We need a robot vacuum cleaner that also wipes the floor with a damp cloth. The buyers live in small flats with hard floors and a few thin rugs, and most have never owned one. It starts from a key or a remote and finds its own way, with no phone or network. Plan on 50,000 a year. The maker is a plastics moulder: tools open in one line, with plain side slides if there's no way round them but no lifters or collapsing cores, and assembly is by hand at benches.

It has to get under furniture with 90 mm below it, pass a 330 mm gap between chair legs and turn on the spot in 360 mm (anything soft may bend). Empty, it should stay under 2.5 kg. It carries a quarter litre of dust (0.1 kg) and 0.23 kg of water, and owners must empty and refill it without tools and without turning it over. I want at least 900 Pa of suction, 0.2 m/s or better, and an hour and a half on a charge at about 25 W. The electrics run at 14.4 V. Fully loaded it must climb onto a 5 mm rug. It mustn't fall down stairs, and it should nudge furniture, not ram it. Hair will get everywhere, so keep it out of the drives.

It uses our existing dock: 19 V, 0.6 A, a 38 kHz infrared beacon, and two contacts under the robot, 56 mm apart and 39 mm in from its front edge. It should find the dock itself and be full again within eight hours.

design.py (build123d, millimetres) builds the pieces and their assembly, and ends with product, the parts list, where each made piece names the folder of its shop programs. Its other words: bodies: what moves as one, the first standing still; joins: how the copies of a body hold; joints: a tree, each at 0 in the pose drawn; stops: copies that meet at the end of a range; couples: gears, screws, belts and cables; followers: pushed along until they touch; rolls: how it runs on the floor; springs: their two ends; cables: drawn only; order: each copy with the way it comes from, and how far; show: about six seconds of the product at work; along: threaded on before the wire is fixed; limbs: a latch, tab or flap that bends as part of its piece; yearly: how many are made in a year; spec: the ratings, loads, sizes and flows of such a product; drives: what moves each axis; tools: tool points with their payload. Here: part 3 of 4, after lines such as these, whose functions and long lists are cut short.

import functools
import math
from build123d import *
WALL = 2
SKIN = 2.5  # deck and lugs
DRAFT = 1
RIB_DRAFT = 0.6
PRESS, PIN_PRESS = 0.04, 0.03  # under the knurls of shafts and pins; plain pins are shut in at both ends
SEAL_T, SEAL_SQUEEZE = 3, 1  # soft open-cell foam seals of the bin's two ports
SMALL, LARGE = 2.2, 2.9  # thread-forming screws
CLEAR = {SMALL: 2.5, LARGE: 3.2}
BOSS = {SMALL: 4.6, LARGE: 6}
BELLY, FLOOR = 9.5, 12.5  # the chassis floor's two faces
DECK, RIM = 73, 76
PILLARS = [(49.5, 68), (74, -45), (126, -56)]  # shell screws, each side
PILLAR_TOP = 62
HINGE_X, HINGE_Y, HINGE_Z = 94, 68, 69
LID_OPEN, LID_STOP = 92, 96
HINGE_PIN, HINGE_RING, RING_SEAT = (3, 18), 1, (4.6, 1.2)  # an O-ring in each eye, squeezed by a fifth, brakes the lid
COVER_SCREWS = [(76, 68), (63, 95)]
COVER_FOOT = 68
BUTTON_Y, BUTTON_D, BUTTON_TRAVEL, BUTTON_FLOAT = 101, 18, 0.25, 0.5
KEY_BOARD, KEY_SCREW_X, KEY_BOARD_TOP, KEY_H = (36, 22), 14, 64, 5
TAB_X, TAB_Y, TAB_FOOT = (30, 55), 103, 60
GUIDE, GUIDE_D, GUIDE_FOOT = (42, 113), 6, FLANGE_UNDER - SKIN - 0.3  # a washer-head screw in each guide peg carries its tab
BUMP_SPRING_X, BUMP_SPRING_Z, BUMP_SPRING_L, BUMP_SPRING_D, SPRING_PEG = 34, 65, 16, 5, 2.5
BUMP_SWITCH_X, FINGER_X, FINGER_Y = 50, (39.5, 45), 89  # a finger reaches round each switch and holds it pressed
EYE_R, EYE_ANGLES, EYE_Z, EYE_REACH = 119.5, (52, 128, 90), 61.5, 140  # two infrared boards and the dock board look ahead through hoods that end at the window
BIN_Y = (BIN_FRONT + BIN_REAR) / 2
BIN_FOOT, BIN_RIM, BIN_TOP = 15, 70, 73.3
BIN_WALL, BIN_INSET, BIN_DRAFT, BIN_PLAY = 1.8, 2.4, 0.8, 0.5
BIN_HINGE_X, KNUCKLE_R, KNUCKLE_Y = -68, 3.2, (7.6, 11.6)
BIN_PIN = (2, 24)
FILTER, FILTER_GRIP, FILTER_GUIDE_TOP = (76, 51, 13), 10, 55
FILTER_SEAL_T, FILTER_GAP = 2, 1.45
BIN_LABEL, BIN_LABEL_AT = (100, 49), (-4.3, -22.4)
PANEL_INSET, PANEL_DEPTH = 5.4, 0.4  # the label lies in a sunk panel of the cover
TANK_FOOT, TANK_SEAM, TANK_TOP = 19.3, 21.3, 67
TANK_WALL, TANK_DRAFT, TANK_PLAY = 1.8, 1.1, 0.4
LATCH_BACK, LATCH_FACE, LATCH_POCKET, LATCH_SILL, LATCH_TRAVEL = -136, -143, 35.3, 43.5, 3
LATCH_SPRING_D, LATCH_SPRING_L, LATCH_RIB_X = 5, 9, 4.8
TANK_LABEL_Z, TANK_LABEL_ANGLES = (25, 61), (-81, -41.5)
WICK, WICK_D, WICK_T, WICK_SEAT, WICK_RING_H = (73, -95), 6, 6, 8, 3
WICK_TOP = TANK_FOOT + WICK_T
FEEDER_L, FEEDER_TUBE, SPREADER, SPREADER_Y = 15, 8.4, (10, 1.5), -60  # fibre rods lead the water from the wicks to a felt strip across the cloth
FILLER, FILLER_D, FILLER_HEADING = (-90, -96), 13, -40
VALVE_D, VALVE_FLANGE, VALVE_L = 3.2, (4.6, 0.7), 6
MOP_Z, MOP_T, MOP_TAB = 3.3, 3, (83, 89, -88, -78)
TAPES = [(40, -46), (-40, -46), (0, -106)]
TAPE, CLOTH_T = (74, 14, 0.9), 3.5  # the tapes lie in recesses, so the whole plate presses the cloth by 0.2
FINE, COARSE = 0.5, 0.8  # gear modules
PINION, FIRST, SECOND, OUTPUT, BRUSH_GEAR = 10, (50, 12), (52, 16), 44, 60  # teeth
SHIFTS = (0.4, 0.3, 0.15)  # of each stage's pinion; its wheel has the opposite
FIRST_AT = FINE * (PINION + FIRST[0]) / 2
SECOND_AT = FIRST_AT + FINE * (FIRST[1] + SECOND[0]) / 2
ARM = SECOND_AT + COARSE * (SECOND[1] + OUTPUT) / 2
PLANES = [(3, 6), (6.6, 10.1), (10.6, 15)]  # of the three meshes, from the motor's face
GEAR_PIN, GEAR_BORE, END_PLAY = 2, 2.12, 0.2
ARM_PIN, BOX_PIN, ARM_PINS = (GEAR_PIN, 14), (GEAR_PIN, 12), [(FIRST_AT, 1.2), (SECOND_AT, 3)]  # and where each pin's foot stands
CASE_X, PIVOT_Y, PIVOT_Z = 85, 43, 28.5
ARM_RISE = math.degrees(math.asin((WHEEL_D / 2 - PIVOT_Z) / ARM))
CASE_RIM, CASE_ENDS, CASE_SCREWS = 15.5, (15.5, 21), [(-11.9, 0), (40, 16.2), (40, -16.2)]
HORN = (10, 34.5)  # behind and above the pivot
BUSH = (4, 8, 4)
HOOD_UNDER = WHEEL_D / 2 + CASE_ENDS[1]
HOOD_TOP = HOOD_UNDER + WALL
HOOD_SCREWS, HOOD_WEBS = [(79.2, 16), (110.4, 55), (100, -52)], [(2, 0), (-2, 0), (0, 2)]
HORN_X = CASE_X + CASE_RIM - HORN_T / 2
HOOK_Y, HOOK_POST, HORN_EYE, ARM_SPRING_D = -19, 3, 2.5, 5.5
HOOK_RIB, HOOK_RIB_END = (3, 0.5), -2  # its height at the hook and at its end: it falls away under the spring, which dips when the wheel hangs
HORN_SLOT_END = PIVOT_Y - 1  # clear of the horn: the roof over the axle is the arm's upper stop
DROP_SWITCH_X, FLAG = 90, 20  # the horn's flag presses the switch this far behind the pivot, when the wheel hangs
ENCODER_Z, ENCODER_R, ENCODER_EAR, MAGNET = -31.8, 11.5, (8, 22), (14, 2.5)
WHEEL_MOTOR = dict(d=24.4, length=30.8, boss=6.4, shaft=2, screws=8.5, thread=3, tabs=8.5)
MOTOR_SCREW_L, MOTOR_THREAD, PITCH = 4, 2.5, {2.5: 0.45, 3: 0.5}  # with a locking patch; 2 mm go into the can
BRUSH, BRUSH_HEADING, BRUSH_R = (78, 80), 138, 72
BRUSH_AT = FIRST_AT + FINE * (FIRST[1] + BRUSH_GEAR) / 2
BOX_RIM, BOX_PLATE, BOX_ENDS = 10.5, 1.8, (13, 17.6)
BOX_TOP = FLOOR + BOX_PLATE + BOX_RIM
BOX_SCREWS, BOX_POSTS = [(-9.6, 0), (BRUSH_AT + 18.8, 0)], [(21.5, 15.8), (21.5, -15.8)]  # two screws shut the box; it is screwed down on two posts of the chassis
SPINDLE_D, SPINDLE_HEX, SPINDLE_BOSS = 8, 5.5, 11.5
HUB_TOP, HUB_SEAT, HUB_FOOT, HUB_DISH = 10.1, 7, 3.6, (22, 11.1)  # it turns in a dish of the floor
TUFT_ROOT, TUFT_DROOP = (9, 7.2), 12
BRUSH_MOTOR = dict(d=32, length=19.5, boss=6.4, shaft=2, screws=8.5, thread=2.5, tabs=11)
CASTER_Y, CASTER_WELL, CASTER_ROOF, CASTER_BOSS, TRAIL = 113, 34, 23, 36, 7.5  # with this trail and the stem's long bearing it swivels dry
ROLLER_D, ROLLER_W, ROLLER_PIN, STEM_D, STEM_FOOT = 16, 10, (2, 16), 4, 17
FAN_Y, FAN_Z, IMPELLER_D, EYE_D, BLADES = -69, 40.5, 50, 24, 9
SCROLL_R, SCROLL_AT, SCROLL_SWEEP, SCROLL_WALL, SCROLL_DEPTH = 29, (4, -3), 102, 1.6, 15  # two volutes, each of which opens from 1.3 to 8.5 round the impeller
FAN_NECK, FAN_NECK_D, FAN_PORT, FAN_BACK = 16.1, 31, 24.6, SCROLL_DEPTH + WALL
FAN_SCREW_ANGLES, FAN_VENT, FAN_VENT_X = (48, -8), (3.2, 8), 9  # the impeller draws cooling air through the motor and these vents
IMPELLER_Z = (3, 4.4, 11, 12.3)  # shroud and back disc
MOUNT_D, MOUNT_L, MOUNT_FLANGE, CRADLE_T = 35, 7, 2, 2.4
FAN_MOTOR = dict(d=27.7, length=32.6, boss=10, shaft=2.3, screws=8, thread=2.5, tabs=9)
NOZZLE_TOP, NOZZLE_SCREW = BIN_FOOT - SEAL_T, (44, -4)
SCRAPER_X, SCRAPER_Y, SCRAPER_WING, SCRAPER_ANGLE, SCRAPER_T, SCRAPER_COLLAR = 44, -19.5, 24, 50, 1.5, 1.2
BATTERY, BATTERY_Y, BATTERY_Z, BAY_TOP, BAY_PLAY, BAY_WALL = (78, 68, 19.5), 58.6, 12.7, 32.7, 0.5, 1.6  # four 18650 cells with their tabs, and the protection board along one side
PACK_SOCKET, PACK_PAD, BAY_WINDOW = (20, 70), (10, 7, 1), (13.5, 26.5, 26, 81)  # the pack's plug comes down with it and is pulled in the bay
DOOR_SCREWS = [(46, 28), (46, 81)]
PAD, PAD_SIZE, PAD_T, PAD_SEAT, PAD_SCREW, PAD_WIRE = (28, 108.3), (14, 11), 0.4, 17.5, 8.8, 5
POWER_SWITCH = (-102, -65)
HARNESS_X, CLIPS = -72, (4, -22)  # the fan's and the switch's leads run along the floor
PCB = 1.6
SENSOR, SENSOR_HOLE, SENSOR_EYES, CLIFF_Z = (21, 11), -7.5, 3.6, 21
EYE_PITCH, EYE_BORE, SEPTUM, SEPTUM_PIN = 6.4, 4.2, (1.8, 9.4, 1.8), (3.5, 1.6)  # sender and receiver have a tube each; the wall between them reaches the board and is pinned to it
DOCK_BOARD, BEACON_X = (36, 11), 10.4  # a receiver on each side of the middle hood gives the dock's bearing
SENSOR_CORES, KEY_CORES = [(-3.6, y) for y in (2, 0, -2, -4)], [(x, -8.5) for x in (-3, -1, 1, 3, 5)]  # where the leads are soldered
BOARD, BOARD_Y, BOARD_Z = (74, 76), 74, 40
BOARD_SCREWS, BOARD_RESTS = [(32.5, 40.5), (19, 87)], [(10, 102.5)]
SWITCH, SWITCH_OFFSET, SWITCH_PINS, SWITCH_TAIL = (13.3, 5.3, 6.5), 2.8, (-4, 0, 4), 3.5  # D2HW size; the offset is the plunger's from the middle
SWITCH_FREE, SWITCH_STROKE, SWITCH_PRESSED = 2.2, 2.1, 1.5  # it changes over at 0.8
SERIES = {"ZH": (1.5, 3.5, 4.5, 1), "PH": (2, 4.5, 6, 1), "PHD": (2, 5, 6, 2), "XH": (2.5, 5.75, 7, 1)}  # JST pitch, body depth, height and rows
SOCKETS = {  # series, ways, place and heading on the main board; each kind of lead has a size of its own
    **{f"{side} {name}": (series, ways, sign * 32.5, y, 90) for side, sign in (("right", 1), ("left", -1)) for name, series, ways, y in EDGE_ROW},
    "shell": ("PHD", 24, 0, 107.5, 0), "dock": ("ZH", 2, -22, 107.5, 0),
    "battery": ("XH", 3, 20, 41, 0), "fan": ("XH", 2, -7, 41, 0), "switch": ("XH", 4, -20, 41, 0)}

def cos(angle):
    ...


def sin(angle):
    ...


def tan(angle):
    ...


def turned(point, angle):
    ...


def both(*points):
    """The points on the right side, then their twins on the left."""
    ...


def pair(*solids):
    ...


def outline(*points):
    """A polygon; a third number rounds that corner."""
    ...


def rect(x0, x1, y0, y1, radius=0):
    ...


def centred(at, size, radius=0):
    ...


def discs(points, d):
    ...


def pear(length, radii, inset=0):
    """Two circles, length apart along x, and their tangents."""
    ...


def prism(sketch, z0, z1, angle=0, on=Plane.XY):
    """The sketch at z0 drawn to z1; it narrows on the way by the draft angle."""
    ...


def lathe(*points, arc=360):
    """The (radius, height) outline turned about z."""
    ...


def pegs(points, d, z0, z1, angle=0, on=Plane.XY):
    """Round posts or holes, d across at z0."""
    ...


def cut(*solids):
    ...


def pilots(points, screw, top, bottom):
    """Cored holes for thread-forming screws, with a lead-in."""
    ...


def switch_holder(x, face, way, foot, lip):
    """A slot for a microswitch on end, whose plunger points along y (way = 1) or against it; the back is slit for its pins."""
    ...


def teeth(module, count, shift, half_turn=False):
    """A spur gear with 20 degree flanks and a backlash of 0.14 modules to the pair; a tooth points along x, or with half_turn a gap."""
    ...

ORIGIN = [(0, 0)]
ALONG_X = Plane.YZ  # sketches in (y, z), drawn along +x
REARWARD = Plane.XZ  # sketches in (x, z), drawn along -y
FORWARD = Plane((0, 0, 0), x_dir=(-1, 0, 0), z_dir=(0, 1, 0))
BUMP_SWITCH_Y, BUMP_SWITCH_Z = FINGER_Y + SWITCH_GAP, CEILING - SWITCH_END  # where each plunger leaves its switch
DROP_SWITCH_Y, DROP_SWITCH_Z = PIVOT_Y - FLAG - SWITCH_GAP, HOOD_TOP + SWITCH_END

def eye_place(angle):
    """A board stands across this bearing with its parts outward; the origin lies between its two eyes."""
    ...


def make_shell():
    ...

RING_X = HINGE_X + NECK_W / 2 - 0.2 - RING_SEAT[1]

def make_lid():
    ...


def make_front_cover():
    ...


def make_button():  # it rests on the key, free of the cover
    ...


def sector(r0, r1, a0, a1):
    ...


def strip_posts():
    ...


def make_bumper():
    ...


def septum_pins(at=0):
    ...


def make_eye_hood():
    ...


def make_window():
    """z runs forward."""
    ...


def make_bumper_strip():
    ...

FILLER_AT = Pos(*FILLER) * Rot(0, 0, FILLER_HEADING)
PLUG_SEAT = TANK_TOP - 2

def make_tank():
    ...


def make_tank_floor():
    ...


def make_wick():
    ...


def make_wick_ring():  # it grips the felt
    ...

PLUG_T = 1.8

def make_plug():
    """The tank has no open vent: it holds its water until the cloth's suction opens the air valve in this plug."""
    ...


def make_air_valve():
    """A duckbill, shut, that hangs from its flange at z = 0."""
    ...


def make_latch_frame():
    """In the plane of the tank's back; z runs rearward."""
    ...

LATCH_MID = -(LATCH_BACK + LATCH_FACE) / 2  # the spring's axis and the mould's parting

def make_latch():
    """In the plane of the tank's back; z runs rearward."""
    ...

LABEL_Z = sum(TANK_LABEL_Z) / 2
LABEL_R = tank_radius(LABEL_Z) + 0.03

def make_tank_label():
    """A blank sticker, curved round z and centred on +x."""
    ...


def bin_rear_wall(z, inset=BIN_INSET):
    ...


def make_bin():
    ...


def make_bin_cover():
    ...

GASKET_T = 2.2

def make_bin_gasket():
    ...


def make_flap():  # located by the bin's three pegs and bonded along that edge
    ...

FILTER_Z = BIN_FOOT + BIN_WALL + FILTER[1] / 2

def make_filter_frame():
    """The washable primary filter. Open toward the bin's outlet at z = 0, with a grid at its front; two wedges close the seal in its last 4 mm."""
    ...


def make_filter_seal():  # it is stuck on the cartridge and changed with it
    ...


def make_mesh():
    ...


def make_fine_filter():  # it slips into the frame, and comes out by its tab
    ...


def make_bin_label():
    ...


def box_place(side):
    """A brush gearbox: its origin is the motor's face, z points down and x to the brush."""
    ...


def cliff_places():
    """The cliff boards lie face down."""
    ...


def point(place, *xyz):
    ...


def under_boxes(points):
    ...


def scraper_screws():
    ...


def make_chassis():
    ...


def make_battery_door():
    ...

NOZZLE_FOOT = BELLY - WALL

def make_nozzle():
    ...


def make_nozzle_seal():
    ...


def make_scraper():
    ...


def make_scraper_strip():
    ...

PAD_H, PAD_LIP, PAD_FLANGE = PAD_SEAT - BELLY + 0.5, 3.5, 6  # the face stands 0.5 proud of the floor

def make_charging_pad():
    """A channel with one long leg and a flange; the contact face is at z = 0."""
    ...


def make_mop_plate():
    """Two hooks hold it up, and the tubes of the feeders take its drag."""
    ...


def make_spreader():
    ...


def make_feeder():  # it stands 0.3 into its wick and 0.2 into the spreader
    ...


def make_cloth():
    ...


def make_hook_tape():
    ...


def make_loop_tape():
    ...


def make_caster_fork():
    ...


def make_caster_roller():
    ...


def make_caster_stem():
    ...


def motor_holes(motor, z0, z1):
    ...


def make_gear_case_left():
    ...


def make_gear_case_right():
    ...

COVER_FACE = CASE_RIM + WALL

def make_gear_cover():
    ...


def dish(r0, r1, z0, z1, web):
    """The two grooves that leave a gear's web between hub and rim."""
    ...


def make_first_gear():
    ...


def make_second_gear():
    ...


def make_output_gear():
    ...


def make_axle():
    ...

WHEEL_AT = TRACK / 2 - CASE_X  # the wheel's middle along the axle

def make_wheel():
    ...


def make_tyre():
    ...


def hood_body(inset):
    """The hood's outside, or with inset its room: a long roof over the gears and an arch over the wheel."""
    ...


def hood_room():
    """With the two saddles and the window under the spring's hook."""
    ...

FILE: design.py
def make_hood_right():
    with BuildPart() as hood:
        add(hood_body(0))
        add([prism(centred((x + dx / 2, y + dy / 2), (7 + abs(dx), 7 + abs(dy)), 1.5), PIVOT_Z, PIVOT_Z + SKIN) for (x, y), (dx, dy) in zip(HOOD_SCREWS, HOOD_WEBS)])
        way = rect(DROP_SWITCH_X - 1.8, HORN_X, DROP_SWITCH_Y - 0.2, DROP_SWITCH_Y + 3)  # of the flag
        add(switch_holder(DROP_SWITCH_X, DROP_SWITCH_Y, 1, HOOD_TOP, HOOD_TOP + 10) - prism(way, HOOD_TOP + 1, DECK, -RIB_DRAFT))
        top = PIVOT_Z + HORN[1] + 3
        hook = outline((HOOK_Y + 5, HOOD_TOP - 0.5), (HOOK_Y, top - 4.5), (HOOK_Y - 0.3, top), (HOOK_Y - 4.7, top), (HOOK_Y - 4.8, top - 2), (HOOK_Y - HOOK_POST, top - 2), (HOOK_Y - HOOK_POST, HOOD_TOP - 0.5))
        add(prism(hook, HORN_X - 3, HORN_X + 3, on=ALONG_X) & prism(centred((HORN_X, HOOK_Y), (3, 14)), HOOD_TOP - 1, top + 1, RIB_DRAFT))
        rib = outline((HOOK_Y, HOOD_TOP - 0.5), (HOOK_RIB_END, HOOD_TOP - 0.5), (HOOK_RIB_END, HOOD_TOP + HOOK_RIB[1]), (HOOK_Y, HOOD_TOP + HOOK_RIB[0]))
        add(prism(rib, HORN_X - 3, HORN_X + 3, on=ALONG_X) & prism(rect(HORN_X - 0.9, HORN_X + 0.9, HOOK_Y, HOOK_RIB_END), HOOD_TOP - 0.5, top, RIB_DRAFT))  # stiffens the roof under the hook
        cut(*hood_room(), *pegs(HOOD_SCREWS, CLEAR[LARGE], PIVOT_Z, PIVOT_Z + SKIN))
        slot = rect(HORN_X - 3.2, HORN_X + 3.2, 0, HORN_SLOT_END) + rect(DROP_SWITCH_X - 1.8, HORN_X, PIVOT_Y - 9.5, HORN_SLOT_END)
        cut(prism(slot, HOOD_UNDER - 4, HOOD_TOP + 0.1))  # for the horn, its spring and its flag
    return hood.part


def make_hood_left():
    with BuildPart() as hood:
        add(make_hood_right())
        mirror(about=Plane.YZ, mode=Mode.REPLACE)
    return hood.part


# ================================================================ side brushes
def box_room():
    return prism(pear(BRUSH_AT, BOX_ENDS, 1.6), BOX_RIM, WALL, DRAFT)


def box_sleeves():
    return pegs(BOX_POSTS, BOSS[SMALL] + 0.4, BOX_RIM, WALL, RIB_DRAFT)


def make_brush_box():
    with BuildPart() as box:
        add(prism(pear(BRUSH_AT, BOX_ENDS), BOX_RIM, 0, DRAFT))
        cut(box_room())
        add(pegs([(FIRST_AT, 0)], 5, PLANES[0][0] - END_PLAY, 1) + pegs([(BRUSH_AT, 0)], 8, PLANES[1][0] - END_PLAY, 1, -DRAFT))
        add(pegs(BOX_SCREWS[:1], BOSS[SMALL], BOX_RIM, 1, -RIB_DRAFT) + pegs(BOX_SCREWS[1:], BOSS[SMALL] + 0.3, BOX_RIM, 0, RIB_DRAFT) + pegs(BOX_POSTS, BOSS[SMALL] + 2.6, BOX_RIM, 0, RIB_DRAFT))
        cut(*box_sleeves(), *pegs(BOX_POSTS, CLEAR[SMALL], 0, WALL))
        cut(*pilots(BOX_SCREWS, SMALL, BOX_RIM, 3), *pegs([(FIRST_AT, 0)], GEAR_PIN - PIN_PRESS, 0, BOX_RIM), *pegs([(BRUSH_AT, 0)], 4.7, WALL, BOX_RIM, -RIB_DRAFT), *motor_holes(BRUSH_MOTOR, 0, WALL))
    return box.part


def make_brush_plate():
    with BuildPart() as plate:
        with BuildSketch(Plane.XY.offset(BOX_RIM)):
            add(pear(BRUSH_AT, BOX_ENDS))
            add([discs(BOX_SCREWS[1:], BOSS[SMALL] + 1), discs(BOX_POSTS, BOSS[SMALL] + 2.8)])
            add(discs(BOX_POSTS, BOSS[SMALL] + 0.5), mode=Mode.SUBTRACT)
        extrude(amount=BOX_PLATE)
        add(pegs([(BRUSH_AT, 0)], SPINDLE_BOSS, BOX_RIM + 1, BOX_TOP - HUB_DISH[1], RIB_DRAFT))
        cut(*pegs([(BRUSH_AT, 0)], SPINDLE_D + 0.15, BOX_RIM, BOX_TOP, -RIB_DRAFT), *pegs([(FIRST_AT, 0)], GEAR_PIN + 0.05, 0, BOX_TOP), *pegs(BOX_SCREWS, CLEAR[SMALL], 0, BOX_TOP))
    return plate.part


def hexagon(across):
    with BuildSketch() as sketch:
        RegularPolygon(across / 2, 6, major_radius=False)
    return sketch.sketch


def make_brush_gear():
    z0, z1 = PLANES[1]
    with BuildPart() as gear:
        add(prism(teeth(FINE, BRUSH_GEAR, -SHIFTS[1], True), z0, z1))
        cut(*dish(5.5, 12.5, z0, z1, 1.7))
        add(pegs(ORIGIN, 4.5, z0, WALL + 0.4, RIB_DRAFT) + pegs(ORIGIN, SPINDLE_D + 2, z1, BOX_RIM - 0.1) + pegs(ORIGIN, SPINDLE_D, z1, BOX_TOP - HUB_TOP - 0.1, RIB_DRAFT))
        add(prism(hexagon(SPINDLE_HEX), BOX_TOP - HUB_TOP - 0.1, BOX_TOP - HUB_SEAT, RIB_DRAFT))
        cut(*pilots(ORIGIN, SMALL, BOX_TOP - HUB_SEAT, z1), *pegs(ORIGIN, 2.2, 0, z1 - 1.2, RIB_DRAFT))
    return gear.part


FELT = (14, HUB_DISH[1] - HUB_TOP + 0.2)  # squeezed by a sixth


def make_felt_washer():
    with BuildPart() as washer:
        with BuildSketch():
            Circle(FELT[0] / 2)
            Circle(SPINDLE_D / 2, mode=Mode.SUBTRACT)
        extrude(amount=FELT[1])
    return washer.part


TUFT_D, TUFT_SOCKET, SLEEVE_L = 2.4, 1, 8


def tuft_places():
    """z runs outward along each of the three arms, from the hub's rim."""
    return [Rot(0, 0, 120 * k) * Pos(TUFT_ROOT[0], 0, TUFT_ROOT[1]) * Rot(0, 90 + TUFT_DROOP, 0) for k in range(3)]


def hub_socket():
    return prism(hexagon(SPINDLE_HEX + 0.15), HUB_TOP, HUB_SEAT, RIB_DRAFT)


def make_brush_hub():
    r, z = TUFT_ROOT
    with BuildPart() as hub:
        add(lathe((0, HUB_TOP), (r - 1, HUB_TOP), (r, z + 0.5), (r, z - 0.5), (r - 1, HUB_SEAT - 1.4), (4, HUB_FOOT), (2.5, HUB_FOOT), (2.4, HUB_SEAT - 1.4), (0, HUB_SEAT - 1.4)))
        add([at * pegs(ORIGIN, TUFT_D + 2, -2, SLEEVE_L)[0] for at in tuft_places()])
        cut(*[at * pegs(ORIGIN, TUFT_D, TUFT_SOCKET, SLEEVE_L + 1)[0] for at in tuft_places()])
        cut(hub_socket(), *pegs(ORIGIN, CLEAR[SMALL], 0, HUB_TOP), lathe((4.7, HUB_TOP), (7, HUB_TOP), (6.8, z + 0.2), (4.9, z + 0.2)))
    return hub.part


TUFT_L, TUFT_TIP = (BRUSH_R - TUFT_ROOT[0]) / cos(TUFT_DROOP), (0.8, 5)
TUFT_BEND = (TUFT_L * sin(TUFT_DROOP) - TUFT_ROOT[1] + TUFT_TIP[0] * cos(TUFT_DROOP)) * cos(TUFT_DROOP)  # the bristles are made straight, and the floor bends their tips up by 7


def make_tuft(bend=TUFT_BEND):
    root = SLEEVE_L + 0.5
    length = TUFT_L - bend * tan(TUFT_DROOP) - root
    with BuildPart() as tuft:
        for t in (0, 0.5, 1):
            with BuildSketch(Plane((-bend * t * t * (3 - t) / 2, 0, root + t * length))):
                Ellipse(*[(1 - t) * near + t * far for near, far in zip((TUFT_D / 2 - 0.05, TUFT_D / 2 - 0.02), TUFT_TIP)])
        loft()
        add(pegs(ORIGIN, TUFT_D, TUFT_SOCKET, root))
    return tuft.part


# ================================================================ fan
# Its own frame: the origin is the scroll's front face on the axis, z points rearward and y up.
FAN_SCREWS = [turned(tuple(Vector(SCROLL_AT) + Vector(turned((SCROLL_R + 2.8, 0), angle))), half) for half in (0, 180) for angle in FAN_SCREW_ANGLES]


def scroll_plan():
    """The two side plates: round each volute, and open past its mouth."""
    def rim(angle):
        return SCROLL_AT[0] + (SCROLL_R + SCROLL_WALL) * cos(angle), SCROLL_AT[1] + (SCROLL_R + SCROLL_WALL) * sin(angle)

    tongue, end = rim(90), rim(80 - SCROLL_SWEEP)
    with BuildSketch() as plan:
        with BuildLine():
            for half in (0, 180):
                ThreePointArc(*[turned(p, half) for p in (tongue, rim(30), end)])
                Polyline(*[turned(p, half) for p in (end, (20, -tongue[1]), turned(tongue, 180))])
        make_face()
        add(discs(FAN_SCREWS, BOSS[SMALL] + 1.2))
    return plan.sketch

def volutes(r0, r1, z0, z1):
    wall = Pos(*SCROLL_AT) * prism(sector(r0, r1, 90 - SCROLL_SWEEP, 90), z0, z1, RIB_DRAFT)
    return [wall, Rot(0, 0, 180) * wall]


FAN_SEAT = Pos(0, 0, -FAN_NECK) * Rot(BIN_DRAFT, 0, 0)  # the neck's end leans with the bin's wall


def make_fan_scroll():
    """One mouth blows toward the louvres; the other's air passes over the motor on its way there."""
    eye, end = EYE_D / 2 - 0.3, -FAN_NECK - 1
    with BuildPart() as scroll:
        add([prism(scroll_plan(), 0, SCROLL_WALL), *volutes(SCROLL_R, SCROLL_R + SCROLL_WALL, SCROLL_WALL, SCROLL_DEPTH)])
        add(pegs(FAN_SCREWS, BOSS[SMALL] + 0.6, SCROLL_WALL, SCROLL_DEPTH, RIB_DRAFT) + pegs(ORIGIN, FAN_NECK_D, 0, end, RIB_DRAFT))
        cut(FAN_SEAT * pegs(ORIGIN, MOUNT_D, 0, -3)[0])
        cut(*pilots(FAN_SCREWS, SMALL, SCROLL_DEPTH, 7.5), *pegs(FAN_SCREWS, 2.2, 0, 6.3, DRAFT), lathe((0, SCROLL_WALL), (eye, SCROLL_WALL), (FAN_PORT / 2, end), (0, end)))
        add([prism(centred((0, 0), size), SCROLL_WALL, -3, DRAFT) for size in ((EYE_D + 1, 1.4), (1.4, EYE_D + 1))])  # keeps fingers out while the bin is away
    return scroll.part


def fan_vents(z0, z1):
    return [prism(centred(p, FAN_VENT, 1.5), z0, z1) for p in both((FAN_VENT_X, 0))]


def make_fan_back():
    collar = FAN_BACK + MOUNT_L + 0.5  # the rubber mount sits on this, off the warm can
    with BuildPart() as back:
        add([prism(scroll_plan(), SCROLL_DEPTH, FAN_BACK), *volutes(SCROLL_R - 1.2, SCROLL_R, SCROLL_DEPTH, SCROLL_DEPTH - 1)])  # with two spigots
        add(pegs(ORIGIN, FAN_NECK_D, FAN_BACK, collar, RIB_DRAFT))
        cut(*pegs(ORIGIN, FAN_MOTOR["d"] + 0.4, FAN_BACK, collar, -RIB_DRAFT))
        cut(*pegs(FAN_SCREWS, CLEAR[SMALL], 0, FAN_BACK), *motor_holes(FAN_MOTOR, 0, FAN_BACK), *fan_vents(0, FAN_BACK))
    return back.part


def vanes():
    """Swept back, 22 degrees to the tangent. Their edges are welded into grooves of the shroud."""
    with BuildSketch() as blade:
        with BuildLine():
            ThreePointArc(turned((EYE_D / 2 + 1.5, 0), 6), turned((18, 0), 49), turned((IMPELLER_D / 2 - 1.7, 0), 87))
            offset(amount=0.65)
        make_face()
    vane = prism(blade.sketch, IMPELLER_Z[2] + 0.2, IMPELLER_Z[1] - 0.4, DRAFT)
    return [Rot(0, 0, 360 * k / BLADES) * vane for k in range(BLADES)]


def make_impeller():
    r, (_, front, disc, back) = IMPELLER_D / 2, IMPELLER_Z
    with BuildPart() as impeller:
        add(lathe((0, front + 1.5), (2.4, front + 1.5), (2.8, disc - 1.2), (5, disc), (r, disc), (r, back), (2.8, back), (2.7, back + 1.5), (0, back + 1.5)))
        add(vanes())
        cut(*pegs(ORIGIN, FAN_MOTOR["shaft"] - PRESS, 0, FAN_BACK))
    return impeller.part


def make_impeller_shroud():
    r, eye, (z0, z1, _, _) = IMPELLER_D / 2, EYE_D / 2 - 0.3, IMPELLER_Z
    with BuildPart() as shroud:
        add(lathe((eye, z0 - 0.9), (eye + 1.2, z0 - 0.9), (eye + 1.2, z0), (r, z0), (r, z1), (eye + 0.2, z1), (eye, z1 - 0.2)))
        cut(*vanes())
    return shroud.part


def make_fan_mount():
    bore, r = FAN_NECK_D / 2 - 0.15, MOUNT_D / 2
    with BuildPart() as mount:
        add(lathe((bore, 0), (r + 1.5, 0), (r + 1.5, MOUNT_FLANGE), (r, MOUNT_FLANGE), (r, MOUNT_L - 0.5), (r - 0.5, MOUNT_L), (bore, MOUNT_L)))
    return mount.part


def make_fan_seal():
    with BuildPart() as seal:
        with BuildSketch():
            Circle(FAN_PORT / 2 + SEAL_T)
            Circle(FAN_PORT / 2, mode=Mode.SUBTRACT)
        extrude(amount=SEAL_T)
    return seal.part


# ================================================================ boards, bare
def make_main_board():
    with BuildPart() as board:
        extrude(centred((0, 0), BOARD, 2) - discs([(x, y - BOARD_Y) for x, y in both(*BOARD_SCREWS)], 2.7), PCB)
    return board.part


def make_button_board():
    with BuildPart() as board:
        extrude(centred((0, 0), KEY_BOARD, 2) - discs(both((KEY_SCREW_X, 0)), 2.7), PCB)
    return board.part


def make_sensor_board():
    with BuildPart() as board:
        extrude(centred((0, 0), SENSOR) - discs([(SENSOR_HOLE, 0)], 2.4) - discs(septum_pins(SENSOR_EYES), SEPTUM_PIN[1]), PCB)
    return board.part


def make_dock_board():
    with BuildPart() as board:
        extrude(centred((0, 0), DOCK_BOARD) - discs(septum_pins(), SEPTUM_PIN[1]), PCB)
    return board.part


ENCODER_HOLE, TAB_HOLE, ENCODER_SOCKET = 7, 2, 14


def make_encoder_board():
    with BuildPart() as board:
        with BuildSketch():
            Circle(ENCODER_R)
            add(rect(-ENCODER_EAR[0], ENCODER_EAR[0], 0, ENCODER_EAR[1]))
            Circle(ENCODER_HOLE / 2, mode=Mode.SUBTRACT)
            add(discs(both((WHEEL_MOTOR["tabs"], 0)), TAB_HOLE), mode=Mode.SUBTRACT)
        extrude(amount=PCB)
    return board.part


# ================================================================ bought parts
def motor_can(d, length, boss, shaft, screws, thread, tabs):
    """The face lies on z = 0 and the can at -z; the screws lie along y, the tabs along x."""
    r = d / 2
    with BuildPart() as can:
        add(lathe((0, 1.5), (boss / 2, 1.5), (boss / 2, 0), (r, 0, 0.9), (r, 2 - length), (r - 0.5, 2 - length), (r - 0.5, -length), (3, -length), (3, -length - 1.5), (0, -length - 1.5)))
        add([prism(centred(p, (0.4, 1.8)), -length, -length - 3.2) for p in both((tabs, 0))])
        cut(*pegs(ORIGIN, shaft + 0.04, 2, -length - 2), *pegs([(0, screws), (0, -screws)], thread, 0, -MOTOR_THREAD))
    return can.part


def rod(d, z0, z1):
    with BuildPart() as pin:
        add(lathe((0, z0), (0.4 * d, z0), (d / 2, z0 + d / 10), (d / 2, z1 - d / 10), (0.4 * d, z1), (0, z1)))
    return pin.part


MAGNET_Z = ENCODER_Z - PCB - 1.8 - MAGNET[1]
PINION_Z = (2.5, 7)


def make_wheel_motor():
    return motor_can(**WHEEL_MOTOR)


def make_wheel_motor_shaft():
    return rod(WHEEL_MOTOR["shaft"], MAGNET_Z - 0.2, PINION_Z[1] + 0.5)


def make_brush_motor():
    return motor_can(**BRUSH_MOTOR)


def make_brush_motor_shaft():
    return rod(BRUSH_MOTOR["shaft"], -BRUSH_MOTOR["length"] - 1, PINION_Z[1] + 0.5)


def make_fan_motor():
    r, tail = FAN_MOTOR["d"] / 2, -FAN_MOTOR["length"]
    with BuildPart() as can:
        add(motor_can(**FAN_MOTOR))
        cut(*fan_vents(0, -2), *pair(prism(rect(r - 2, r, -4, 4), tail + 4, tail + 8)))  # cooling slots
    return can.part


def make_fan_motor_shaft():
    return rod(FAN_MOTOR["shaft"], -FAN_MOTOR["length"] - 1, FAN_BACK - IMPELLER_Z[1] - 1.5)


def make_pinion():
    with BuildPart() as pinion:
        add(prism(teeth(FINE, PINION, SHIFTS[0]), *PINION_Z))
        cut(*pegs(ORIGIN, WHEEL_MOTOR["shaft"] - PRESS / 2, 0, 10))
    return pinion.part


def tube(outer, inner, length):
    with BuildPart() as ring:
        with BuildSketch():
            Circle(outer / 2)
            Circle(inner / 2, mode=Mode.SUBTRACT)
        extrude(amount=length)
    return ring.part


def make_encoder_magnet():
    return tube(MAGNET[0], WHEEL_MOTOR["shaft"] + 0.04, MAGNET[1])


def make_bush():
    with BuildPart() as bush:
        add(tube(BUSH[1], BUSH[0], BUSH[2]))
        chamfer(bush.edges().filter_by(GeomType.CIRCLE), 0.2)
    return bush.part


def make_hinge_ring():
    with BuildPart() as ring:
        Torus((HINGE_PIN[0] + HINGE_RING) / 2, HINGE_RING / 2)
    return ring.part


ARM_SPRING_WIRE, BUMP_SPRING_WIRE, LATCH_SPRING_WIRE = 0.6, 0.45, 0.5
ARM_SPRING_Y = (PIVOT_Y - HORN[0] - HORN_EYE / 2, HOOK_Y - HOOK_POST)  # where its hooks bear: in the horn's eye and behind the post


def make_arm_spring():
    return tube(ARM_SPRING_D, ARM_SPRING_D - 2 * ARM_SPRING_WIRE, ARM_SPRING_Y[0] - ARM_SPRING_Y[1])


def make_bumper_spring():
    return tube(BUMP_SPRING_D, BUMP_SPRING_D - 2 * BUMP_SPRING_WIRE, BUMP_SPRING_L)


def make_latch_spring():
    return tube(LATCH_SPRING_D, LATCH_SPRING_D - 2 * LATCH_SPRING_WIRE, LATCH_SPRING_L)


def make_battery():
    """Four 18650 cells side by side, and their protection board, in a sleeve."""
    with BuildPart() as pack:
        add(prism(rect(-BATTERY[0] / 2, BATTERY[0] / 2, 0, BATTERY[2], 9), -BATTERY[1] / 2, BATTERY[1] / 2, on=REARWARD))
        fillet(pack.faces().filter_by(Axis.Y).edges(), 3)
    return pack.part


def make_socket_pad():
    with BuildPart() as pad:
        extrude(centred((0, 0), PACK_PAD[:2]), PACK_PAD[2])
    return pad.part


PLUNGER_D, PLUNGER_ROOT = 1.7, -0.8


def make_microswitch():
    """The plunger leaves its face at the origin, along z."""
    length, thick, high = SWITCH
    with BuildPart() as case:
        add(prism(centred((SWITCH_OFFSET, 0), (length, thick)), -high, 0))
        add([prism(centred((SWITCH_OFFSET + x, 0), (0.5, 2)), -high - SWITCH_TAIL, -high) for x in SWITCH_PINS])
        cut(*pegs(ORIGIN, PLUNGER_D + 0.1, PLUNGER_ROOT - SWITCH_STROKE, 0))
    return case.part


def make_microswitch_plunger():
    return rod(PLUNGER_D, PLUNGER_ROOT, SWITCH_FREE)


def make_key_switch():
    with BuildPart() as body:
        add(prism(centred((0, 0), (6, 6)), 0, 3.5))
        add([prism(centred(p, (2, 0.7)), 0, 0.3) for p in both((3.5, 2.25), (3.5, -2.25))])
        cut(*pegs(ORIGIN, 3.7, 2.7 - BUTTON_TRAVEL, 4))
    return body.part


def make_key_plunger():
    return rod(3.5, 2.7, KEY_H)


ROCKER_TILT, ROCKER_PIVOT, ROCKER_TABS = 11, 0.75, 16.5


def make_power_switch():
    """Snaps into a cut-out of 13.5 x 8.5; its rim seats on z = 0."""
    with BuildPart() as housing:
        add([prism(centred((0, 0), (15, 10.5), 1), 0, 1.5), prism(centred((0, 0), (13.2, 8.2)), -10.5, 0)])
        add(pair(prism(outline((6.55, -1.9), (7.3, -2.4), (6.55, -6.8)), -1.9, 1.9, on=REARWARD)))
        add([prism(centred((x, 0), (0.8, 2.8)), -ROCKER_TABS, -10.5) for x in (0, 5)])
        cut(prism(centred((0, 0), (11.2, 6.8)), -4, 2), *pegs([(0, ROCKER_PIVOT)], 1.3, -3.85, 3.85, on=REARWARD))
    return housing.part


def make_power_rocker():
    r = 5.45
    with BuildPart() as rocker:
        add(prism(outline((0, 1.05), (r, 1.05 + r * tan(ROCKER_TILT)), (r, -2), (-r, -2), (-r, 1.05 + r * tan(ROCKER_TILT))) & discs(ORIGIN, 2 * r - 0.1), -3.25, 3.25, on=REARWARD))
        add(pegs(ORIGIN, 1.2, -3.8, 3.8, on=REARWARD))
    return rocker.part


def socket_size(series, ways):
    pitch, deep, high, rows = SERIES[series]
    return pitch * (ways // rows + 1) - 0.1, deep, high


def pole_at(series, ways, pole):
    pitch, _, _, rows = SERIES[series]
    return pitch * (pole // rows - (ways // rows - 1) / 2), pitch * (pole % rows - (rows - 1) / 2)


def socket(series, ways):
    """A shrouded JST header with its key slot; the pins' tails are left out."""
    long, deep, high = socket_size(series, ways)
    with BuildPart() as shroud:
        add(prism(centred((0, 0), (long, deep)), 0, high))
        cut(prism(centred((0, 0), (long - 1, deep - 1)), 1.5, high), prism(rect(-1, 1, 0, deep), 2.5, high))
    return shroud.part


def lead_plug(series, ways):
    long, deep, high = socket_size(series, ways)
    with BuildPart() as housing:
        add([prism(centred((0, 0), (long - 1 + PRESS, deep - 1 + PRESS)), 1.5, high), prism(centred((0, 0), (long, deep)), high, high + 2), prism(rect(-0.9, 0.9, 0, deep / 2), 2.7, high)])
        cut(*[prism(centred(pole_at(series, ways, k), (1.2, 1.5)), high + 1, high + 2) for k in range(ways)])
    return housing.part


def screw(d, length, washer=0):
    """Pan head, or with a washer's diameter a washer head; the bearing face is z = 0."""
    head, high, tip = {SMALL: (4.2, 1.83, 1.76), LARGE: (5.5, 2.41, 2.32), 2.5: (5, 2.1, 0.3), 3: (5.6, 2.4, 0.36)}[d]
    with BuildPart() as bolt:
        add(lathe((0, -length), (d / 2 - min(tip, 0.4 * d), -length), (d / 2, tip - length), (d / 2, 0), (head / 2, 0), (head / 2, 0.55 * high), (0.33 * head, high), (0, high)))
        if washer:
            add(pegs(ORIGIN, washer, 0, 0.7))
        cut(*[Rot(0, 0, a) * prism(centred((0, 0), (0.5 * head, 0.13 * head)), 0.4 * high, high) for a in (0, 90)])
    return bolt.part


# ================================================================ where the pieces stand
SIDES = {"right": 1, "left": -1}
OVER = Rot(180, 0, 0)
ARMS = [Plane((s * CASE_X, PIVOT_Y, PIVOT_Z), x_dir=(0, -cos(ARM_RISE), sin(ARM_RISE)), z_dir=(s, 0, 0)).location for s in (1, -1)]
ENCODERS = [ARMS[0] * Pos(0, 0, ENCODER_Z) * OVER, ARMS[1] * Pos(0, 0, ENCODER_Z) * Rot(0, 180, 0)]
WHEELS = [at * Pos(ARM, 0, WHEEL_AT) for at in ARMS]
BOXES = [box_place(s) for s in (1, -1)]
BRUSHES = [Pos(*p) * Rot(0, 0, a) for p, a in zip(both(BRUSH), (BRUSH_HEADING - 60, 240 - BRUSH_HEADING))]
FAN = Plane((0, FAN_Y, FAN_Z), x_dir=(1, 0, 0), z_dir=(0, -1, 0)).location
FAN_MOTOR_AT = FAN * Pos(0, 0, FAN_BACK) * Rot(0, 180, 0)
FILTER_AT = Plane((0, bin_rear_wall(FILTER_Z, BIN_INSET + BIN_WALL) + FILTER_GAP, FILTER_Z), x_dir=(-1, 0, 0), z_dir=(0, cos(BIN_DRAFT), sin(BIN_DRAFT))).location
DROP_SWITCHES = [Plane((s * DROP_SWITCH_X, DROP_SWITCH_Y, DROP_SWITCH_Z), x_dir=(0, 0, 1), z_dir=(0, 1, 0)).location for s in (1, -1)]
BUMP_SWITCHES = [Plane((s * BUMP_SWITCH_X, BUMP_SWITCH_Y, BUMP_SWITCH_Z), x_dir=(0, 0, -1), z_dir=(0, -1, 0)).location for s in (1, -1)]
PACK_TOP = BATTERY_Z + BATTERY[2]
PACK_PLUG = Plane((*PACK_SOCKET, PACK_TOP + PACK_PAD[2] + SERIES["XH"][1] / 2), x_dir=(1, 0, 0), z_dir=(0, -1, 0)).location
POWER_AT = Pos(*POWER_SWITCH, BELLY) * OVER
SENSORS = cliff_places() + [eye_place(a) * Pos(-SENSOR_EYES, 0) for a in EYE_ANGLES[:2]]
DOCK_BOARD_AT = eye_place(EYE_ANGLES[2])
CASTER = Pos(0, CASTER_Y)
BOARD_TOP = BOARD_Z + PCB
MOTOR_SOCKETS = [at * Plane((0, ENCODER_SOCKET, PCB + SERIES["PH"][1] / 2), x_dir=(-1, 0, 0), z_dir=(0, 1, 0)).location for at in ENCODERS]
CONNECTORS = sorted({v[:2] for v in SOCKETS.values()})


def socket_place(name):
    x, y, heading = SOCKETS[name][2:]
    return Pos(x, y, BOARD_TOP) * Rot(0, 0, heading)


def socket_places(series, ways):
    return [socket_place(name) for name in SOCKETS if SOCKETS[name][:2] == (series, ways)]


def down(points, z):
    return [Pos(*p, z) for p in points]


def up(points, z):
    return [Pos(*p, z) * OVER for p in points]


def along_y(x, y, z):
    return Plane((x, y, z), x_dir=(1, 0, 0), z_dir=(0, 1, 0)).location


def along_x(x, y, z):
    return Plane((x, y, z), x_dir=(0, 1, 0), z_dir=(1, 0, 0)).location


def motor_screws(place, motor):
    return [place * Pos(0, s * motor["screws"], WALL) for s in (1, -1)]


SCREW_SIZES = {"Short screw": (SMALL, 6.5), "Screw": (SMALL, 8), "Long screw": (SMALL, 9.5), "Body screw": (LARGE, 9.5), "Guide screw": (LARGE, 6, 8),
               "Motor screw": (BRUSH_MOTOR["thread"], MOTOR_SCREW_L), "Wheel motor screw": (WHEEL_MOTOR["thread"], MOTOR_SCREW_L)}
SCREWS = {  # what they hold: kind and places
    "main board": ("Short screw", down(both(*BOARD_SCREWS), BOARD_TOP)),
    "button board": ("Short screw", up(both((KEY_SCREW_X, BUTTON_Y)), KEY_BOARD_TOP - PCB)),
    "cliff boards": ("Short screw", [at * Pos(SENSOR_HOLE, 0) * OVER for at in cliff_places()]),
    "pads": ("Short screw", down(both((PAD[0], PAD[1] - PAD_SCREW)), PAD_SEAT + PAD_T)),
    "nozzle": ("Short screw", up(both(NOZZLE_SCREW), NOZZLE_FOOT)),
    "front cover": ("Screw", up(both(*COVER_SCREWS), COVER_FOOT - 1.8)),
    "bumper": ("Screw", up(strip_posts(), PILLAR_TOP - WALL)),
    "fan": ("Screw", [FAN * Pos(*p, FAN_BACK) for p in FAN_SCREWS]),
    "door": ("Screw", up(both(*DOOR_SCREWS), BELLY)),
    "scraper": ("Screw", up(scraper_screws(), BELLY - SCRAPER_COLLAR - WALL)),
    **{f"{side} brush": ("Screw", up([(s * BRUSH[0], BRUSH[1])], HUB_SEAT - 1.4)) for side, s in SIDES.items()},
    **{f"{side} arm": ("Long screw", [at * Pos(*p, COVER_FACE) for p in CASE_SCREWS]) for side, at in zip(SIDES, ARMS)},
    **{f"{side} brush box": ("Short screw", [at * Pos(*p, BOX_RIM + BOX_PLATE) for p in BOX_SCREWS]) for side, at in zip(SIDES, BOXES)},
    "brush drives": ("Screw", down(under_boxes(BOX_POSTS), BOX_TOP)),
    "guides": ("Guide screw", up(both(GUIDE), GUIDE_FOOT)),
    "hoods": ("Body screw", down(both(*HOOD_SCREWS), PIVOT_Z + SKIN)),
    "shell": ("Body screw", up(both(*PILLARS), PILLAR_TOP - SKIN)),
    **{f"{side} wheel motor": ("Wheel motor screw", motor_screws(at, WHEEL_MOTOR)) for side, at in zip(SIDES, ARMS)},
    **{f"{side} brush motor": ("Motor screw", motor_screws(at, BRUSH_MOTOR)) for side, at in zip(SIDES, BOXES)},
    "fan motor": ("Motor screw", motor_screws(FAN_MOTOR_AT, FAN_MOTOR))}


def screws(kind):
    piece = screw(*SCREW_SIZES[kind])
    return [at * piece for name, places in SCREWS.values() if name == kind for at in places]


def copies(piece, places):
    return [at * piece for at in places]


def dowel(size):
    return rod(size[0], 0, size[1])


if __name__ == "__main__":
    assembly = Compound(children=[
        Location() * make_chassis(),  # Chassis-1
        Location() * make_shell(),  # Upper shell-1
        Location() * make_front_cover(),  # Front cover-1
        Location((0, HINGE_Y, HINGE_Z), (-LID_OPEN, 0, 0)) * make_lid(),  # Lid-1
        *copies(dowel(HINGE_PIN), [along_x(s * HINGE_X - HINGE_PIN[1] / 2, HINGE_Y, HINGE_Z) for s in (1, -1)]),  # Lid pin
        *copies(make_hinge_ring(), [along_x(s * (RING_X + RING_SEAT[1] / 2), HINGE_Y, HINGE_Z) for s in (1, -1)]),  # Hinge ring
        Location((0, BUTTON_Y, 0)) * make_button(),  # Button-1
        Location() * make_bumper(),  # Bumper-1
        Location() * make_bumper_strip(),  # Bumper strip-1
        FORWARD.location * make_window(),  # Bumper window-1
        *copies(make_bumper_spring(), [along_y(s * BUMP_SPRING_X, TAB_Y - BUMP_SPRING_L, BUMP_SPRING_Z) for s in (1, -1)]),  # Bumper spring
        Location() * make_bin(),  # Bin-1
        Location() * make_bin_cover(),  # Bin cover-1
        along_y(BIN_HINGE_X, BIN_Y - BIN_PIN[1] / 2, BIN_RIM) * dowel(BIN_PIN),  # Bin pin-1
        Location((0, 0, BIN_TOP - BIN_WALL - GASKET_T)) * make_bin_gasket(),  # Bin gasket-1
        Location((*BIN_LABEL_AT, BIN_TOP - PANEL_DEPTH)) * make_bin_label(),  # Bin label-1
        Location() * make_flap(),  # Inlet flap-1
        FILTER_AT * make_filter_frame(),  # Filter frame-1
        FILTER_AT * Pos(0, 0, -FILTER_SEAL_T) * make_filter_seal(),  # Filter seal-1
        FILTER_AT * Pos(0, 0, FILTER[2]) * make_mesh(),  # Filter mesh-1
        FILTER_AT * make_fine_filter(),  # Fine filter-1
        Location() * make_tank(),  # Tank-1
        Location() * make_tank_floor(),  # Tank floor-1
        REARWARD.location * make_latch_frame(),  # Latch frame-1
        REARWARD.location * make_latch(),  # Latch-1
        Location((0, -LATCH_MID, LATCH_POCKET)) * make_latch_spring(),  # Latch spring-1
        Pos(0, 0, PLUG_SEAT) * FILLER_AT * make_plug(),  # Fill plug-1
        Location((*FILLER, PLUG_SEAT + PLUG_T - VALVE_FLANGE[1])) * make_air_valve(),  # Air valve-1
        *copies(make_wick(), down(both(WICK), WICK_TOP - WICK_T)),  # Wick
        *copies(make_wick_ring(), down(both(WICK), TANK_FOOT)),  # Wick ring
        Rot(0, 0, sum(TANK_LABEL_ANGLES) / 2) * Pos(LABEL_R, 0, LABEL_Z) * Rot(0, -TANK_DRAFT, 0) * Pos(-LABEL_R, 0, 0) * make_tank_label(),  # Tank label-1
        Location() * make_mop_plate(),  # Mop plate-1
        Location((0, 0, MOP_Z)) * make_spreader(),  # Spreader-1
        *copies(make_feeder(), down(both(WICK), TANK_FOOT + 0.3 - FEEDER_L)),  # Feeder
        *copies(make_hook_tape(), down(TAPES, MOP_Z + TAPE[2])),  # Hook tape
        *copies(make_loop_tape(), down(TAPES, MOP_Z)),  # Loop tape
        Location() * make_cloth(),  # Mop cloth-1
        ARMS[0] * make_gear_case_right(),  # Right gear case-1
        ARMS[1] * make_gear_case_left(),  # Left gear case-1
        *copies(make_gear_cover(), ARMS),  # Gear cover
        *copies(make_wheel_motor(), ARMS),  # Wheel motor
        *copies(make_wheel_motor_shaft(), ARMS),  # Wheel motor shaft
        *copies(make_encoder_board(), ENCODERS),  # Encoder board
        *copies(make_encoder_magnet(), [at * Pos(0, 0, MAGNET_Z) for at in ARMS]),  # Encoder magnet
        *copies(make_pinion(), ARMS + BOXES),  # Pinion
        *copies(make_first_gear(), [at * Pos(FIRST_AT, 0) for at in ARMS + BOXES]),  # First gear
        *copies(make_second_gear(), [at * Pos(SECOND_AT, 0) for at in ARMS]),  # Second gear
        *copies(make_output_gear(), [at * Pos(ARM, 0) for at in ARMS]),  # Output gear
        *copies(dowel(ARM_PIN), [at * Pos(x, 0, z) for at in ARMS for x, z in ARM_PINS]),  # Gear pin
        *copies(make_bush(), [at * Pos(ARM, 0, z) for at in ARMS for z in (WALL, CASE_RIM)]),  # Bush
        *copies(make_axle(), [at * Pos(ARM, 0) for at in ARMS]),  # Axle
        *copies(make_wheel(), WHEELS),  # Wheel
        *copies(make_tyre(), WHEELS),  # Tyre
        Location() * make_hood_right(),  # Right wheel hood-1
        Location() * make_hood_left(),  # Left wheel hood-1
        *copies(make_arm_spring(), [along_y(s * HORN_X, ARM_SPRING_Y[1], PIVOT_Z + HORN[1]) for s in (1, -1)]),  # Arm spring
        *copies(make_microswitch(), DROP_SWITCHES + BUMP_SWITCHES),  # Microswitch
        *copies(make_microswitch_plunger(), DROP_SWITCHES + [at * Pos(0, 0, -SWITCH_PRESSED) for at in BUMP_SWITCHES]),  # Microswitch plunger
        *copies(make_brush_box(), BOXES),  # Brush gearbox
        *copies(make_brush_plate(), BOXES),  # Brush gearbox plate
        *copies(make_brush_motor(), BOXES),  # Brush motor
        *copies(make_brush_motor_shaft(), BOXES),  # Brush motor shaft
        *copies(dowel(BOX_PIN), [at * Pos(FIRST_AT, 0, 0.15) for at in BOXES]),  # Brush gear pin
        *copies(make_brush_gear(), [at * Pos(BRUSH_AT, 0) for at in BOXES]),  # Brush gear
        *copies(make_felt_washer(), down(both(BRUSH), HUB_TOP)),  # Felt washer
        *copies(make_brush_hub(), BRUSHES),  # Brush hub
        *copies(make_tuft(), [at * arm for at in BRUSHES for arm in tuft_places()]),  # Bristle tuft
        CASTER * make_caster_fork(),  # Caster fork-1
        CASTER * make_caster_stem(),  # Caster stem-1
        CASTER * Pos(0, 0, CASTER_BOSS + HINGE_RING / 2) * make_hinge_ring(),  # Caster ring-1
        along_x(0, CASTER_Y - TRAIL, ROLLER_D / 2) * make_caster_roller(),  # Caster roller-1
        along_x(-ROLLER_PIN[1] / 2, CASTER_Y - TRAIL, ROLLER_D / 2) * dowel(ROLLER_PIN),  # Roller pin-1
        FAN * make_fan_scroll(),  # Fan scroll-1
        FAN * make_fan_back(),  # Fan back-1
        FAN * make_impeller(),  # Impeller-1
        FAN * make_impeller_shroud(),  # Impeller shroud-1
        FAN_MOTOR_AT * make_fan_motor(),  # Fan motor-1
        FAN_MOTOR_AT * make_fan_motor_shaft(),  # Fan motor shaft-1
        *copies(make_fan_mount(), [FAN * OVER, FAN * Pos(0, 0, FAN_BACK)]),  # Fan mount
        FAN * FAN_SEAT * Pos(0, 0, -SEAL_T) * make_fan_seal(),  # Fan seal-1
        Location() * make_nozzle(),  # Nozzle-1
        Location((0, 0, NOZZLE_TOP)) * make_nozzle_seal(),  # Nozzle seal-1
        Location() * make_scraper(),  # Scraper-1
        Location((0, 0, BELLY - SCRAPER_COLLAR - WALL)) * make_scraper_strip(),  # Scraper strip-1
        Location((0, BATTERY_Y, BATTERY_Z)) * make_battery(),  # Battery-1
        Location((PACK_SOCKET[0], PACK_SOCKET[1] - PACK_PAD[1] / 2, PACK_TOP)) * make_socket_pad(),  # Socket pad-1
        PACK_PLUG * socket("XH", 3),  # Battery socket-1
        Location((0, 0, BELLY)) * make_battery_door(),  # Battery door-1
        *copies(make_charging_pad(), down(both(PAD), PAD_SEAT - PAD_H)),  # Charging pad
        POWER_AT * make_power_switch(),  # Power switch-1
        POWER_AT * Location((0, 0, ROCKER_PIVOT), (0, ROCKER_TILT, 0)) * make_power_rocker(),  # Power rocker-1
        Location((0, BOARD_Y, BOARD_Z)) * make_main_board(),  # Main board-1
        Location((0, BUTTON_Y, KEY_BOARD_TOP - PCB)) * make_button_board(),  # Button board-1
        Location((0, BUTTON_Y, KEY_BOARD_TOP)) * make_key_switch(),  # Key switch-1
        Location((0, BUTTON_Y, KEY_BOARD_TOP)) * make_key_plunger(),  # Key plunger-1
        *copies(make_sensor_board(), SENSORS),  # Infrared board
        DOCK_BOARD_AT * make_dock_board(),  # Dock board-1
        *copies(make_eye_hood(), [eye_place(a) for a in EYE_ANGLES]),  # Eye hood
        *copies(socket("PH", 2), socket_places("PH", 2)),  # PH2 socket
        *copies(socket("PH", 3), socket_places("PH", 3)),  # PH3 socket
        *copies(socket("PH", 4), socket_places("PH", 4)),  # PH4 socket
        *copies(socket("PH", 5), socket_places("PH", 5)),  # PH5 socket
        *copies(socket("PHD", 24), socket_places("PHD", 24)),  # PHD24 socket
        *copies(socket("XH", 2), socket_places("XH", 2)),  # XH2 socket
        *copies(socket("XH", 3), socket_places("XH", 3)),  # XH3 socket
        *copies(socket("XH", 4), socket_places("XH", 4)),  # XH4 socket
        *copies(socket("ZH", 2), socket_places("ZH", 2)),  # ZH2 socket
        *copies(lead_plug("PH", 2), socket_places("PH", 2)),  # PH2 plug
        *copies(lead_plug("PH", 3), socket_places("PH", 3)),  # PH3 plug
        *copies(lead_plug("PH", 4), socket_places("PH", 4)),  # PH4 plug
        *copies(socket("PH", 5), MOTOR_SOCKETS),  # Motor socket
        *copies(lead_plug("PH", 5), socket_places("PH", 5) + MOTOR_SOCKETS),  # PH5 plug
        *copies(lead_plug("PHD", 24), socket_places("PHD", 24)),  # PHD24 plug
        *copies(lead_plug("XH", 2), socket_places("XH", 2)),  # XH2 plug
        *copies(lead_plug("XH", 3), [*socket_places("XH", 3), PACK_PLUG]),  # XH3 plug
        *copies(lead_plug("XH", 4), socket_places("XH", 4)),  # XH4 plug
        *copies(lead_plug("ZH", 2), socket_places("ZH", 2)),  # ZH2 plug
        *screws("Short screw"),  # Short screw
        *screws("Screw"),  # Screw
        *screws("Long screw"),  # Long screw
        *screws("Body screw"),  # Body screw
        *screws("Guide screw"),  # Guide screw
        *screws("Motor screw"),  # Motor screw
        *screws("Wheel motor screw"),  # Wheel motor screw
    ])


# ================================================================ leads
def heading(place):
    return tuple(Plane(place).z_dir)


def lead(d, colour, *corners):
    """A core along straight runs; each corner is rounded to 3.2 diameters."""
    points = [Vector(p) for p in corners]
    ways = [(b - a).normalized() for a, b in zip(points, points[1:])]
    through = [(points[0], ways[0])]
    for corner, before, after in zip(points[1:], ways, ways[1:]):
        setback = 3.2 * d * tan(before.get_angle(after) / 2)
        through += [(corner - before * setback, before), (corner + after * setback, after)]
    return {"d": d, "finish": f"{colour} plastic", "through": [["frame", tuple(p), tuple(way)] for p, way in [*through, (points[-1], ways[-1])]]}

def contact(place, series, ways, pole):
    return point(place, *pole_at(series, ways, pole), SERIES[series][2] + 2)


def leaving(name, top, pole):
    """Where a core leaves its plug on the main board, and how far it rises."""
    x, y, z = contact(socket_place(name), *SOCKETS[name][:2], pole)
    return (x, y, z), (x, y, top)


def landing(end, top):
    """A core's last corner, plumb over or under its end, and that end."""
    return (*end[:2], top), end


def shell_loop(use):
    """From the shell's one plug back over the main board and forward again, so that the shell can be stood up beside the chassis to be plugged in."""
    pole = SHELL_POLES.index(use)
    low, high = LOOP_Z[pole % 2]
    start = leaving("shell", low, pole)
    return *start, (start[1][0], LOOP_Y[pole % 2], low), (start[1][0], LOOP_Y[pole % 2], high)


def onward(loop, y):
    return *loop, (loop[-1][0], y, loop[-1][2])


def switch_pin(place, pin, side):
    x, y, z = point(place, SWITCH_OFFSET + SWITCH_PINS[pin], 0, 0.8 - SWITCH[2] - SWITCH_TAIL)
    return x + side, y, z


LOOP_Y, LOOP_Z = (46, 47), ((52.7, 59.7), (53.6, 58.8))
SIGNAL, THIN, HEAVY = 0.8, 1, 1.5  # 28, 26 and 22 AWG
POLES, THREE_CORES, FOUR_CORES = ("red", "black"), ("red", "yellow", "black"), ("orange", "red", "yellow", "black")
FIVE_CORES, SIX_CORES = ("red", "orange", "yellow", "white", "black"), ("white", "orange", "red", "yellow", "black", "blue")
SHELL_POLES = [  # the plug's rear and front row, from the left
    ("left eye", 0), ("left eye", 1), ("left bump", 0), ("left eye", 2), ("left bump", 1), ("left eye", 3), None, ("dock", 0), ("button", 0), ("dock", 1), ("button", 1), ("dock", 2),
    ("button", 2), ("dock", 3), ("button", 3), ("dock", 4), ("button", 4), ("dock", 5), ("right bump", 1), ("right eye", 3), ("right bump", 0), ("right eye", 2), ("right eye", 0), ("right eye", 1)]


def side_leads(k, side, s):
    front, beside, eye = SENSORS[2 * k], SENSORS[2 * k + 1], SENSORS[4 + k]
    leads = []
    for pole, colour in enumerate(FIVE_CORES):  # a free loop to the arm
        start, end = leaving(f"{side} wheel", 54, pole), contact(MOTOR_SOCKETS[k], "PH", 5, pole)
        leads.append({"d": THIN, "finish": f"{colour} plastic", "through": [*[["frame", p, (0, 0, 1)] for p in start], [f"{side} arm", end, heading(MOTOR_SOCKETS[k] * OVER)]]})
    for pole, (colour, core) in enumerate(zip(FOUR_CORES, SENSOR_CORES)):
        high, low, ahead, turn = 52.5 + pole, 35 + pole, 55.5 - pole, 74 + 1.2 * pole
        leads += [
            lead(SIGNAL, colour, *leaving(f"{side} front cliff", ahead, pole), (s * (27 - pole), 104, ahead), *landing(point(front, *core), ahead)),
            lead(SIGNAL, colour, *leaving(f"{side} side cliff", high, pole), (s * 44, 77, high), (s * 58, 77, high), (s * 76, 67, low), (s * 112, 66, low), *landing(point(beside, *core), low)),
            lead(SIGNAL, colour, *onward(shell_loop((f"{side} eye", pole)), turn), (s * 44, turn + 5, 60 - pole), point(eye, *core, -12), point(eye, *core))]
    for pole, colour in enumerate(POLES):
        drop, bump = switch_pin(DROP_SWITCHES[k], 2 * pole, -s), switch_pin(BUMP_SWITCHES[k], pole, s)  # common and NC; common and NO
        level, beyond = 57 + pole, (s * (56.5 - 1.5 * pole), bump[1])
        tab = point(BOXES[k], s * (1 - 2 * pole) * BRUSH_MOTOR["tabs"], 0, -BRUSH_MOTOR["length"] - 3.2)  # the left motor's cores change places, so that both brushes sweep inward
        rise = 55 if (side, colour) == ("left", "red") else 53  # where they cross, red lies over black
        x = s * (78.6 + 1.4 * pole)
        leads += [
            lead(THIN, colour, *leaving(f"{side} drop", 55, 2 * pole), (s * 48, 57.5 + 1.6 * pole, 55), (x, 50, drop[2]), (x, drop[1], drop[2]), drop),
            lead(SIGNAL, colour, *onward(shell_loop((f"{side} bump", pole)), 84 + 1.5 * pole), (s * 39, 92.7, level), (s * 45, bump[1], level), (*beyond, level), (*beyond, bump[2]), bump),
            lead(THIN, colour, *leaving(f"{side} brush", rise, pole), (s * 42, 83 + 2 * pole, rise), *landing(tab, 52 - pole))]
    return leads


def floor_lead(name, pole, colour, layer, *beyond):
    """Over the battery bay, down beside the bin well and through the clips."""
    y, z = 29.4 - 1.7 * layer, FLOOR + 1 + 1.7 * layer
    first = leaving(name, 57.1 if layer < 2 else 55.5, pole)
    return lead(HEAVY, colour, *first, (first[1][0], y, first[1][2]), (HARNESS_X, y, first[1][2]), (HARNESS_X, y, z), (HARNESS_X, -29, z), (-66.8, -39, z), (-66.8, -57, z), *beyond)
